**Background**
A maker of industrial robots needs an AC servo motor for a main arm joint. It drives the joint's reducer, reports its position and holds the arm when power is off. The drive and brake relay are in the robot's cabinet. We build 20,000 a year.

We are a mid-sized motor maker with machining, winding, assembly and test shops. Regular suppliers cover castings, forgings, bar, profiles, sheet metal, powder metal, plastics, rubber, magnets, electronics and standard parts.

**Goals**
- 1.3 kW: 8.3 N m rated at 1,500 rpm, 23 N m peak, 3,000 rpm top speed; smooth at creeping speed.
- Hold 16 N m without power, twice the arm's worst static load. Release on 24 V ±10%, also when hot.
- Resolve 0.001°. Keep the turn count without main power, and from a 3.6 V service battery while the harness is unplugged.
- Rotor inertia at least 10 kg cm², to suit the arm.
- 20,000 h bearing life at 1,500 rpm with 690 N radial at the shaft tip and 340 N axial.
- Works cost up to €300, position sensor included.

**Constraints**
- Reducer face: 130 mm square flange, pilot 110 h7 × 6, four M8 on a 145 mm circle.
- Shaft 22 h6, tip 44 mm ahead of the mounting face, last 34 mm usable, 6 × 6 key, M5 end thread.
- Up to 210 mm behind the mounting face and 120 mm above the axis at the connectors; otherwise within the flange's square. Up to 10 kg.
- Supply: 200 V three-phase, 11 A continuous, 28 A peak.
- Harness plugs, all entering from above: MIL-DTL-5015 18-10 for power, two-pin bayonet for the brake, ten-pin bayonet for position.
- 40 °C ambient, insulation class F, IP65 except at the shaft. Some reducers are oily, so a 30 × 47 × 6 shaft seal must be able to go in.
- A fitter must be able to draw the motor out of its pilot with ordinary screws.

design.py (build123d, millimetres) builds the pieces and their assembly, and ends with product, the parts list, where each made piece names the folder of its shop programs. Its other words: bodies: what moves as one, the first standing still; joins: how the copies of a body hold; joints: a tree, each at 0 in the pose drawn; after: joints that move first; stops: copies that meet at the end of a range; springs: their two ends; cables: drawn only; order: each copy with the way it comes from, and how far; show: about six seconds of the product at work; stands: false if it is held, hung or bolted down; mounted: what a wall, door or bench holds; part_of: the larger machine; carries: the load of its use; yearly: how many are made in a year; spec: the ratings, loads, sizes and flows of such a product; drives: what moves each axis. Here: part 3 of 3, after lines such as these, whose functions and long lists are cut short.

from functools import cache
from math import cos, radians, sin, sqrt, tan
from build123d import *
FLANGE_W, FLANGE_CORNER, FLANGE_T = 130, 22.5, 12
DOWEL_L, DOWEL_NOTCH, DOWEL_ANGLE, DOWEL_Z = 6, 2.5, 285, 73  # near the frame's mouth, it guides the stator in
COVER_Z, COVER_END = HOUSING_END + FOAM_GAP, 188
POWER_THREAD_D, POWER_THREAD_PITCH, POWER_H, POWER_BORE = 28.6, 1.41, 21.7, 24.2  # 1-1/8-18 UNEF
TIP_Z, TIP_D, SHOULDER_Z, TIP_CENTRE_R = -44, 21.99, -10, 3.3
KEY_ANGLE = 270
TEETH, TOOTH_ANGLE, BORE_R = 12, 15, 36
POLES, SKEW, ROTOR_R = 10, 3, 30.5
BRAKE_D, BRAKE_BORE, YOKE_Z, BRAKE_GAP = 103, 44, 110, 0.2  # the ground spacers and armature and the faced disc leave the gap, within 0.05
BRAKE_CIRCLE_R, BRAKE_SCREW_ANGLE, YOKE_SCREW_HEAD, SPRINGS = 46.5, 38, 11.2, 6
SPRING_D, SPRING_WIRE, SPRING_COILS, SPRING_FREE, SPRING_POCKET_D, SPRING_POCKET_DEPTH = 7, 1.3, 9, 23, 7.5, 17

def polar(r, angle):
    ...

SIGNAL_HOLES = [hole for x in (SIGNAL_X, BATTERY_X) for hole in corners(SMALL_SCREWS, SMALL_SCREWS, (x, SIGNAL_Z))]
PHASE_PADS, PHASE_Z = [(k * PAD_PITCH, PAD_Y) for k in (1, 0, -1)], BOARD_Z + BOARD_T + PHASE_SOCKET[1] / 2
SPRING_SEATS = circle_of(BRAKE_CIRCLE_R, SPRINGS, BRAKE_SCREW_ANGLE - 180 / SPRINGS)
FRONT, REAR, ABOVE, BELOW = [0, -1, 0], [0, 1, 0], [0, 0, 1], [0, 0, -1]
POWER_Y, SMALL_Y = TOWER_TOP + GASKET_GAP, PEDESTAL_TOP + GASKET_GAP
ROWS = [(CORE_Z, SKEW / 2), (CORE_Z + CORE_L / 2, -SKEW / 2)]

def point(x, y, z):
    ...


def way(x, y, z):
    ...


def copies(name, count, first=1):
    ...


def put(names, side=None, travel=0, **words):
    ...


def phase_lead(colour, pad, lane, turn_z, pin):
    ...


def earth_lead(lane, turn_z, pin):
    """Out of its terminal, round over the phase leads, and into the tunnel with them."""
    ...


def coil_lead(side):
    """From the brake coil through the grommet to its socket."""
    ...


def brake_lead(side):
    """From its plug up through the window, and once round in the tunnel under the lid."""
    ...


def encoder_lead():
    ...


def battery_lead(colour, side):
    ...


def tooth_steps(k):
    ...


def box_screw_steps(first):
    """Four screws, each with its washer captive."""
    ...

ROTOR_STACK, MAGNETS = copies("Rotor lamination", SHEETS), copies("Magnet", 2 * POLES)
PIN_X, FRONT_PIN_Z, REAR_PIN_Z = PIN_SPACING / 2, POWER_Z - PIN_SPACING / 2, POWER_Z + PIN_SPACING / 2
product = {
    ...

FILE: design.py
    "springs": [
        {"copy": f"Brake spring-{k + 1}", "from": ["armature", point(x, y, YOKE_Z - BRAKE_GAP)], "to": ["stator", point(x, y, YOKE_Z + SPRING_POCKET_DEPTH)]}
        for k, (x, y) in enumerate(SPRING_SEATS)],
    "drives": [
        {"joint": "shaft", "by": ["Coil-1", "Magnet-1"], "rated": 8.3, "peak": 23, "speed": 18000, "brake": True},
    ],
    # The drive with its breaker and overload guard, the brake relay with its fuse, and the stop circuit are in the robot's cabinet; every lead ends at a receptacle.
    # 200 V three-phase from the drive, 11 A continuous and 28 A peak: power pins U, V, W -> three 1.5 mm2 leads -> phase plug and socket -> connection board -> coils, in star.
    # Protective earth: fourth power pin -> 1.5 mm2 lead -> ring terminal, with its own screw, on a bare spot face of the rear housing -> bare joint faces -> frame, flange and cover;
    # and through the box screws' bare threads and toothed washers -> lid and power receptacle's shell.
    # 24 V 0.65 A from the brake relay: brake receptacle -> two 0.3 mm2 leads -> brake plug and socket -> brake coil. A stop cuts it, and the springs close the brake.
    # 5 V 0.15 A from the drive (pins 1, 2), the data pair (3, 4), 3.6 V from the robot's battery for the turn counter (5, 6) and the shield (7):
    # encoder receptacle -> screened lead -> the same ways of the encoder plug.
    # 3.6 V from a service battery, while the robot's cable is off: battery receptacle (pins 1, 2) -> two 0.08 mm2 leads -> ways 8 and 9 of the encoder plug.
    # The leads are soldered to their receptacles on the bench. Each has a loop, so that it is plugged in with the power receptacle, the lid or the encoder cover held clear
    "cables": [
        phase_lead("red", PHASE_PADS[0], 6.4, 120.5, (-PIN_X, REAR_PIN_Z)),
        phase_lead("white", PHASE_PADS[1], -6.4, 123.5, (PIN_X, REAR_PIN_Z)),
        phase_lead("blue", PHASE_PADS[2], -8.8, 126, (PIN_X, FRONT_PIN_Z)),
        earth_lead(8.8, 128.5, (-PIN_X, FRONT_PIN_Z)),
        coil_lead(1), coil_lead(-1), brake_lead(1), brake_lead(-1), encoder_lead(), battery_lead("orange", 1), battery_lead("black", -1),
    ],
    "order": [
        # The motor is built up on its shaft, which stands in the press's nest for both bearings, so that neither is pressed on through the other's balls
        put("Shaft-1"), put("Front balance ring-1", REAR, 130), *[put(name, REAR, 130) for name in ROTOR_STACK], put("Rear balance ring-1", REAR, 75),
        *[put(name, way(*polar(1, KEY_ANGLE + ROWS[k // POLES][1] + 360 * (k + 0.5) / POLES), 0), 8) for k, name in enumerate(MAGNETS)],

        put("Magnet band-1", in_place="wound"),
        put("Hub key-1", BELOW, 8), put("Brake hub-1", REAR, 60), put("Hub retaining ring-1", REAR, 42),
        {"group": "front end", "steps": [
            put("Front flange-1"), put("Front creep ring-1", REAR, 16), put(["Front bearing outer ring-1", "Front bearing inner ring-1"], REAR, 25), put("Bore retaining ring-1", REAR, 8)]},
        # The shaft stands on its tail, and a sleeve presses the inner ring on through the seal's seat
        put("@front end", FRONT, 70), put("Shaft retaining ring-1", FRONT, 48),
        {"group": "stator core", "steps": [
            *[step for k in range(TEETH) for step in (tooth_steps(k), put(f"@tooth {k + 1}", REAR if k else None, 80))],
            put("Connection board-1", REAR, 6), put("Phase socket-1", REAR, 6), put("Stator potting-1", in_place="poured")]},
        {"group": "wound frame", "steps": [
            put("Frame-1"), put("Stator dowel-1", way(*polar(1, DOWEL_ANGLE), 0), 8),
            # The core's notch runs down over the dowel. The shrink swells the frame, so its two registers are turned after this step
            put("@stator core", REAR, 75), put("Front O-ring-1", FRONT, 6)]},
        # The shaft is turned over onto its shoulder, in a cup that takes the output end; guide posts keep the bore off the magnets
        put("@wound frame", REAR, 140),
        put(copies("Body screw", 4), FRONT, 35),
        # The brake is stacked on a jig: three guide pins hold the spacers, and a splined mandrel centres the disc until the springs clamp it
        {"group": "brake", "steps": [
            put("Brake yoke-1"), put("Lead grommet-1", ABOVE, 12), put("Brake coil-1", FRONT, 26), put("Brake socket-1", ABOVE, 8), put("Brake potting-1", in_place="poured"),
            put(copies("Brake spring", SPRINGS), FRONT, 20), put(copies("Brake spacer", 3), FRONT, 5), put("Brake armature-1", FRONT, 12),
            put("Brake disc-1", FRONT, 8), put("Brake side plate-1", FRONT, 5), put(copies("Brake screw", 3), FRONT, 28)]},
        {"group": "rear end", "steps": [
            put("Rear housing-1"), put("Housing dowel-1", REAR, 14), put("Wave washer-1", FRONT, 72), put("Rear creep ring-1", FRONT, 64),
            put(["Rear bearing outer ring-1", "Rear bearing inner ring-1"], FRONT, 70), put("@brake", FRONT, 65), put(copies("Yoke screw", 3), REAR, 15), put("Rear O-ring-1", FRONT, 6)]},
        # No lead crosses this joint. A sleeve presses the inner ring on through the shaft's hole, against the cup under the shaft's shoulder,
        # while 24 V on the brake's socket frees the disc and the cup turns the shaft until the spline enters
        put("@rear end", REAR, 75),
        put(copies("Body screw", 4, 5), REAR, 90),
        {"group": "encoder", "steps": [put(["Encoder body-1", "Encoder shaft-1"]), put("Encoder spring plate-1", FRONT, 16), put(copies("Spring plate screw", 2), FRONT, 22)]},
        put("@encoder", REAR, 16),
        put("Encoder bolt-1", REAR, 52), put(copies("Spring plate screw", 2, 3), REAR, 35),
        {"group": "cover", "steps": [
            put("Encoder cover-1"), put(copies("Small gasket", 2), ABOVE, 5), put(["Encoder receptacle-1", "Battery receptacle-1"], ABOVE, 12),
            put(copies("Small receptacle screw", len(SIGNAL_HOLES)), ABOVE, 16), put("Dust cap-1", ABOVE, 8)]},
        put("Cover gasket-1", REAR, 40), put("Encoder plug-1", REAR, 24), put("@cover", REAR, 40), put(copies("Cover screw", 4), REAR, 55),
        put("Phase plug-1", ABOVE, 42), put("Earth terminal-1", ABOVE, 24), put("Earth washer-1", ABOVE, 24), put("Earth screw-1", ABOVE, 30),
        {"group": "power inlet", "steps": [put(["Power receptacle-1", "Power insert-1", *copies("Power pin", 4)]), put("Power gasket-1", BELOW, 14)]},
        put("@power inlet", ABOVE, 14), *box_screw_steps(5),
        {"group": "lid", "steps": [put("Box lid-1"), put("Receptacle O-ring-1", ABOVE, 5), put("Brake receptacle-1", ABOVE, 14), put("Receptacle nut-1", BELOW, 12)]},
        put("Lid gasket-1", ABOVE, 14), put("Brake plug-1", ABOVE, 30), put("@lid", ABOVE, 22), *box_screw_steps(1),
        put("Output key-1", BELOW, 8),
        put("Rating label-1", ABOVE, 10), put("Caution label-1", way(-1, 0, 0), 10), put("Heat label-1", way(1, 0, 0), 10),
    ],
    "show": [{"move": {"brake": BRAKE_GAP}, "seconds": 0.5}, {"move": {"shaft": 1080}, "seconds": 3}, {"move": {"shaft": 0}, "seconds": 2}, {"move": {"brake": 0}, "seconds": 0.5}],
    "carries": [{"on": ["Shaft-1"], "newtons": 690}],
    "stands": False,
    "mounted": ["Front flange-1"],
    "part_of": "industrial robot joint",
    "spec": {
        "grams": 9000,
        "size": [COVER_END - TIP_Z, FLANGE_W, FLANGE_W / 2 + POWER_Y + POWER_H],
        "volts": 200, "watts": 1300,
        "mates": [["Front flange-1", "PCD 145"]],
        "loads": [{"joint": "shaft", "newton_metres": 23}, {"on": "Shaft-1", "newtons": 340, "way": REAR, "at": point(0, 0, TIP_Z)}],
    },
}
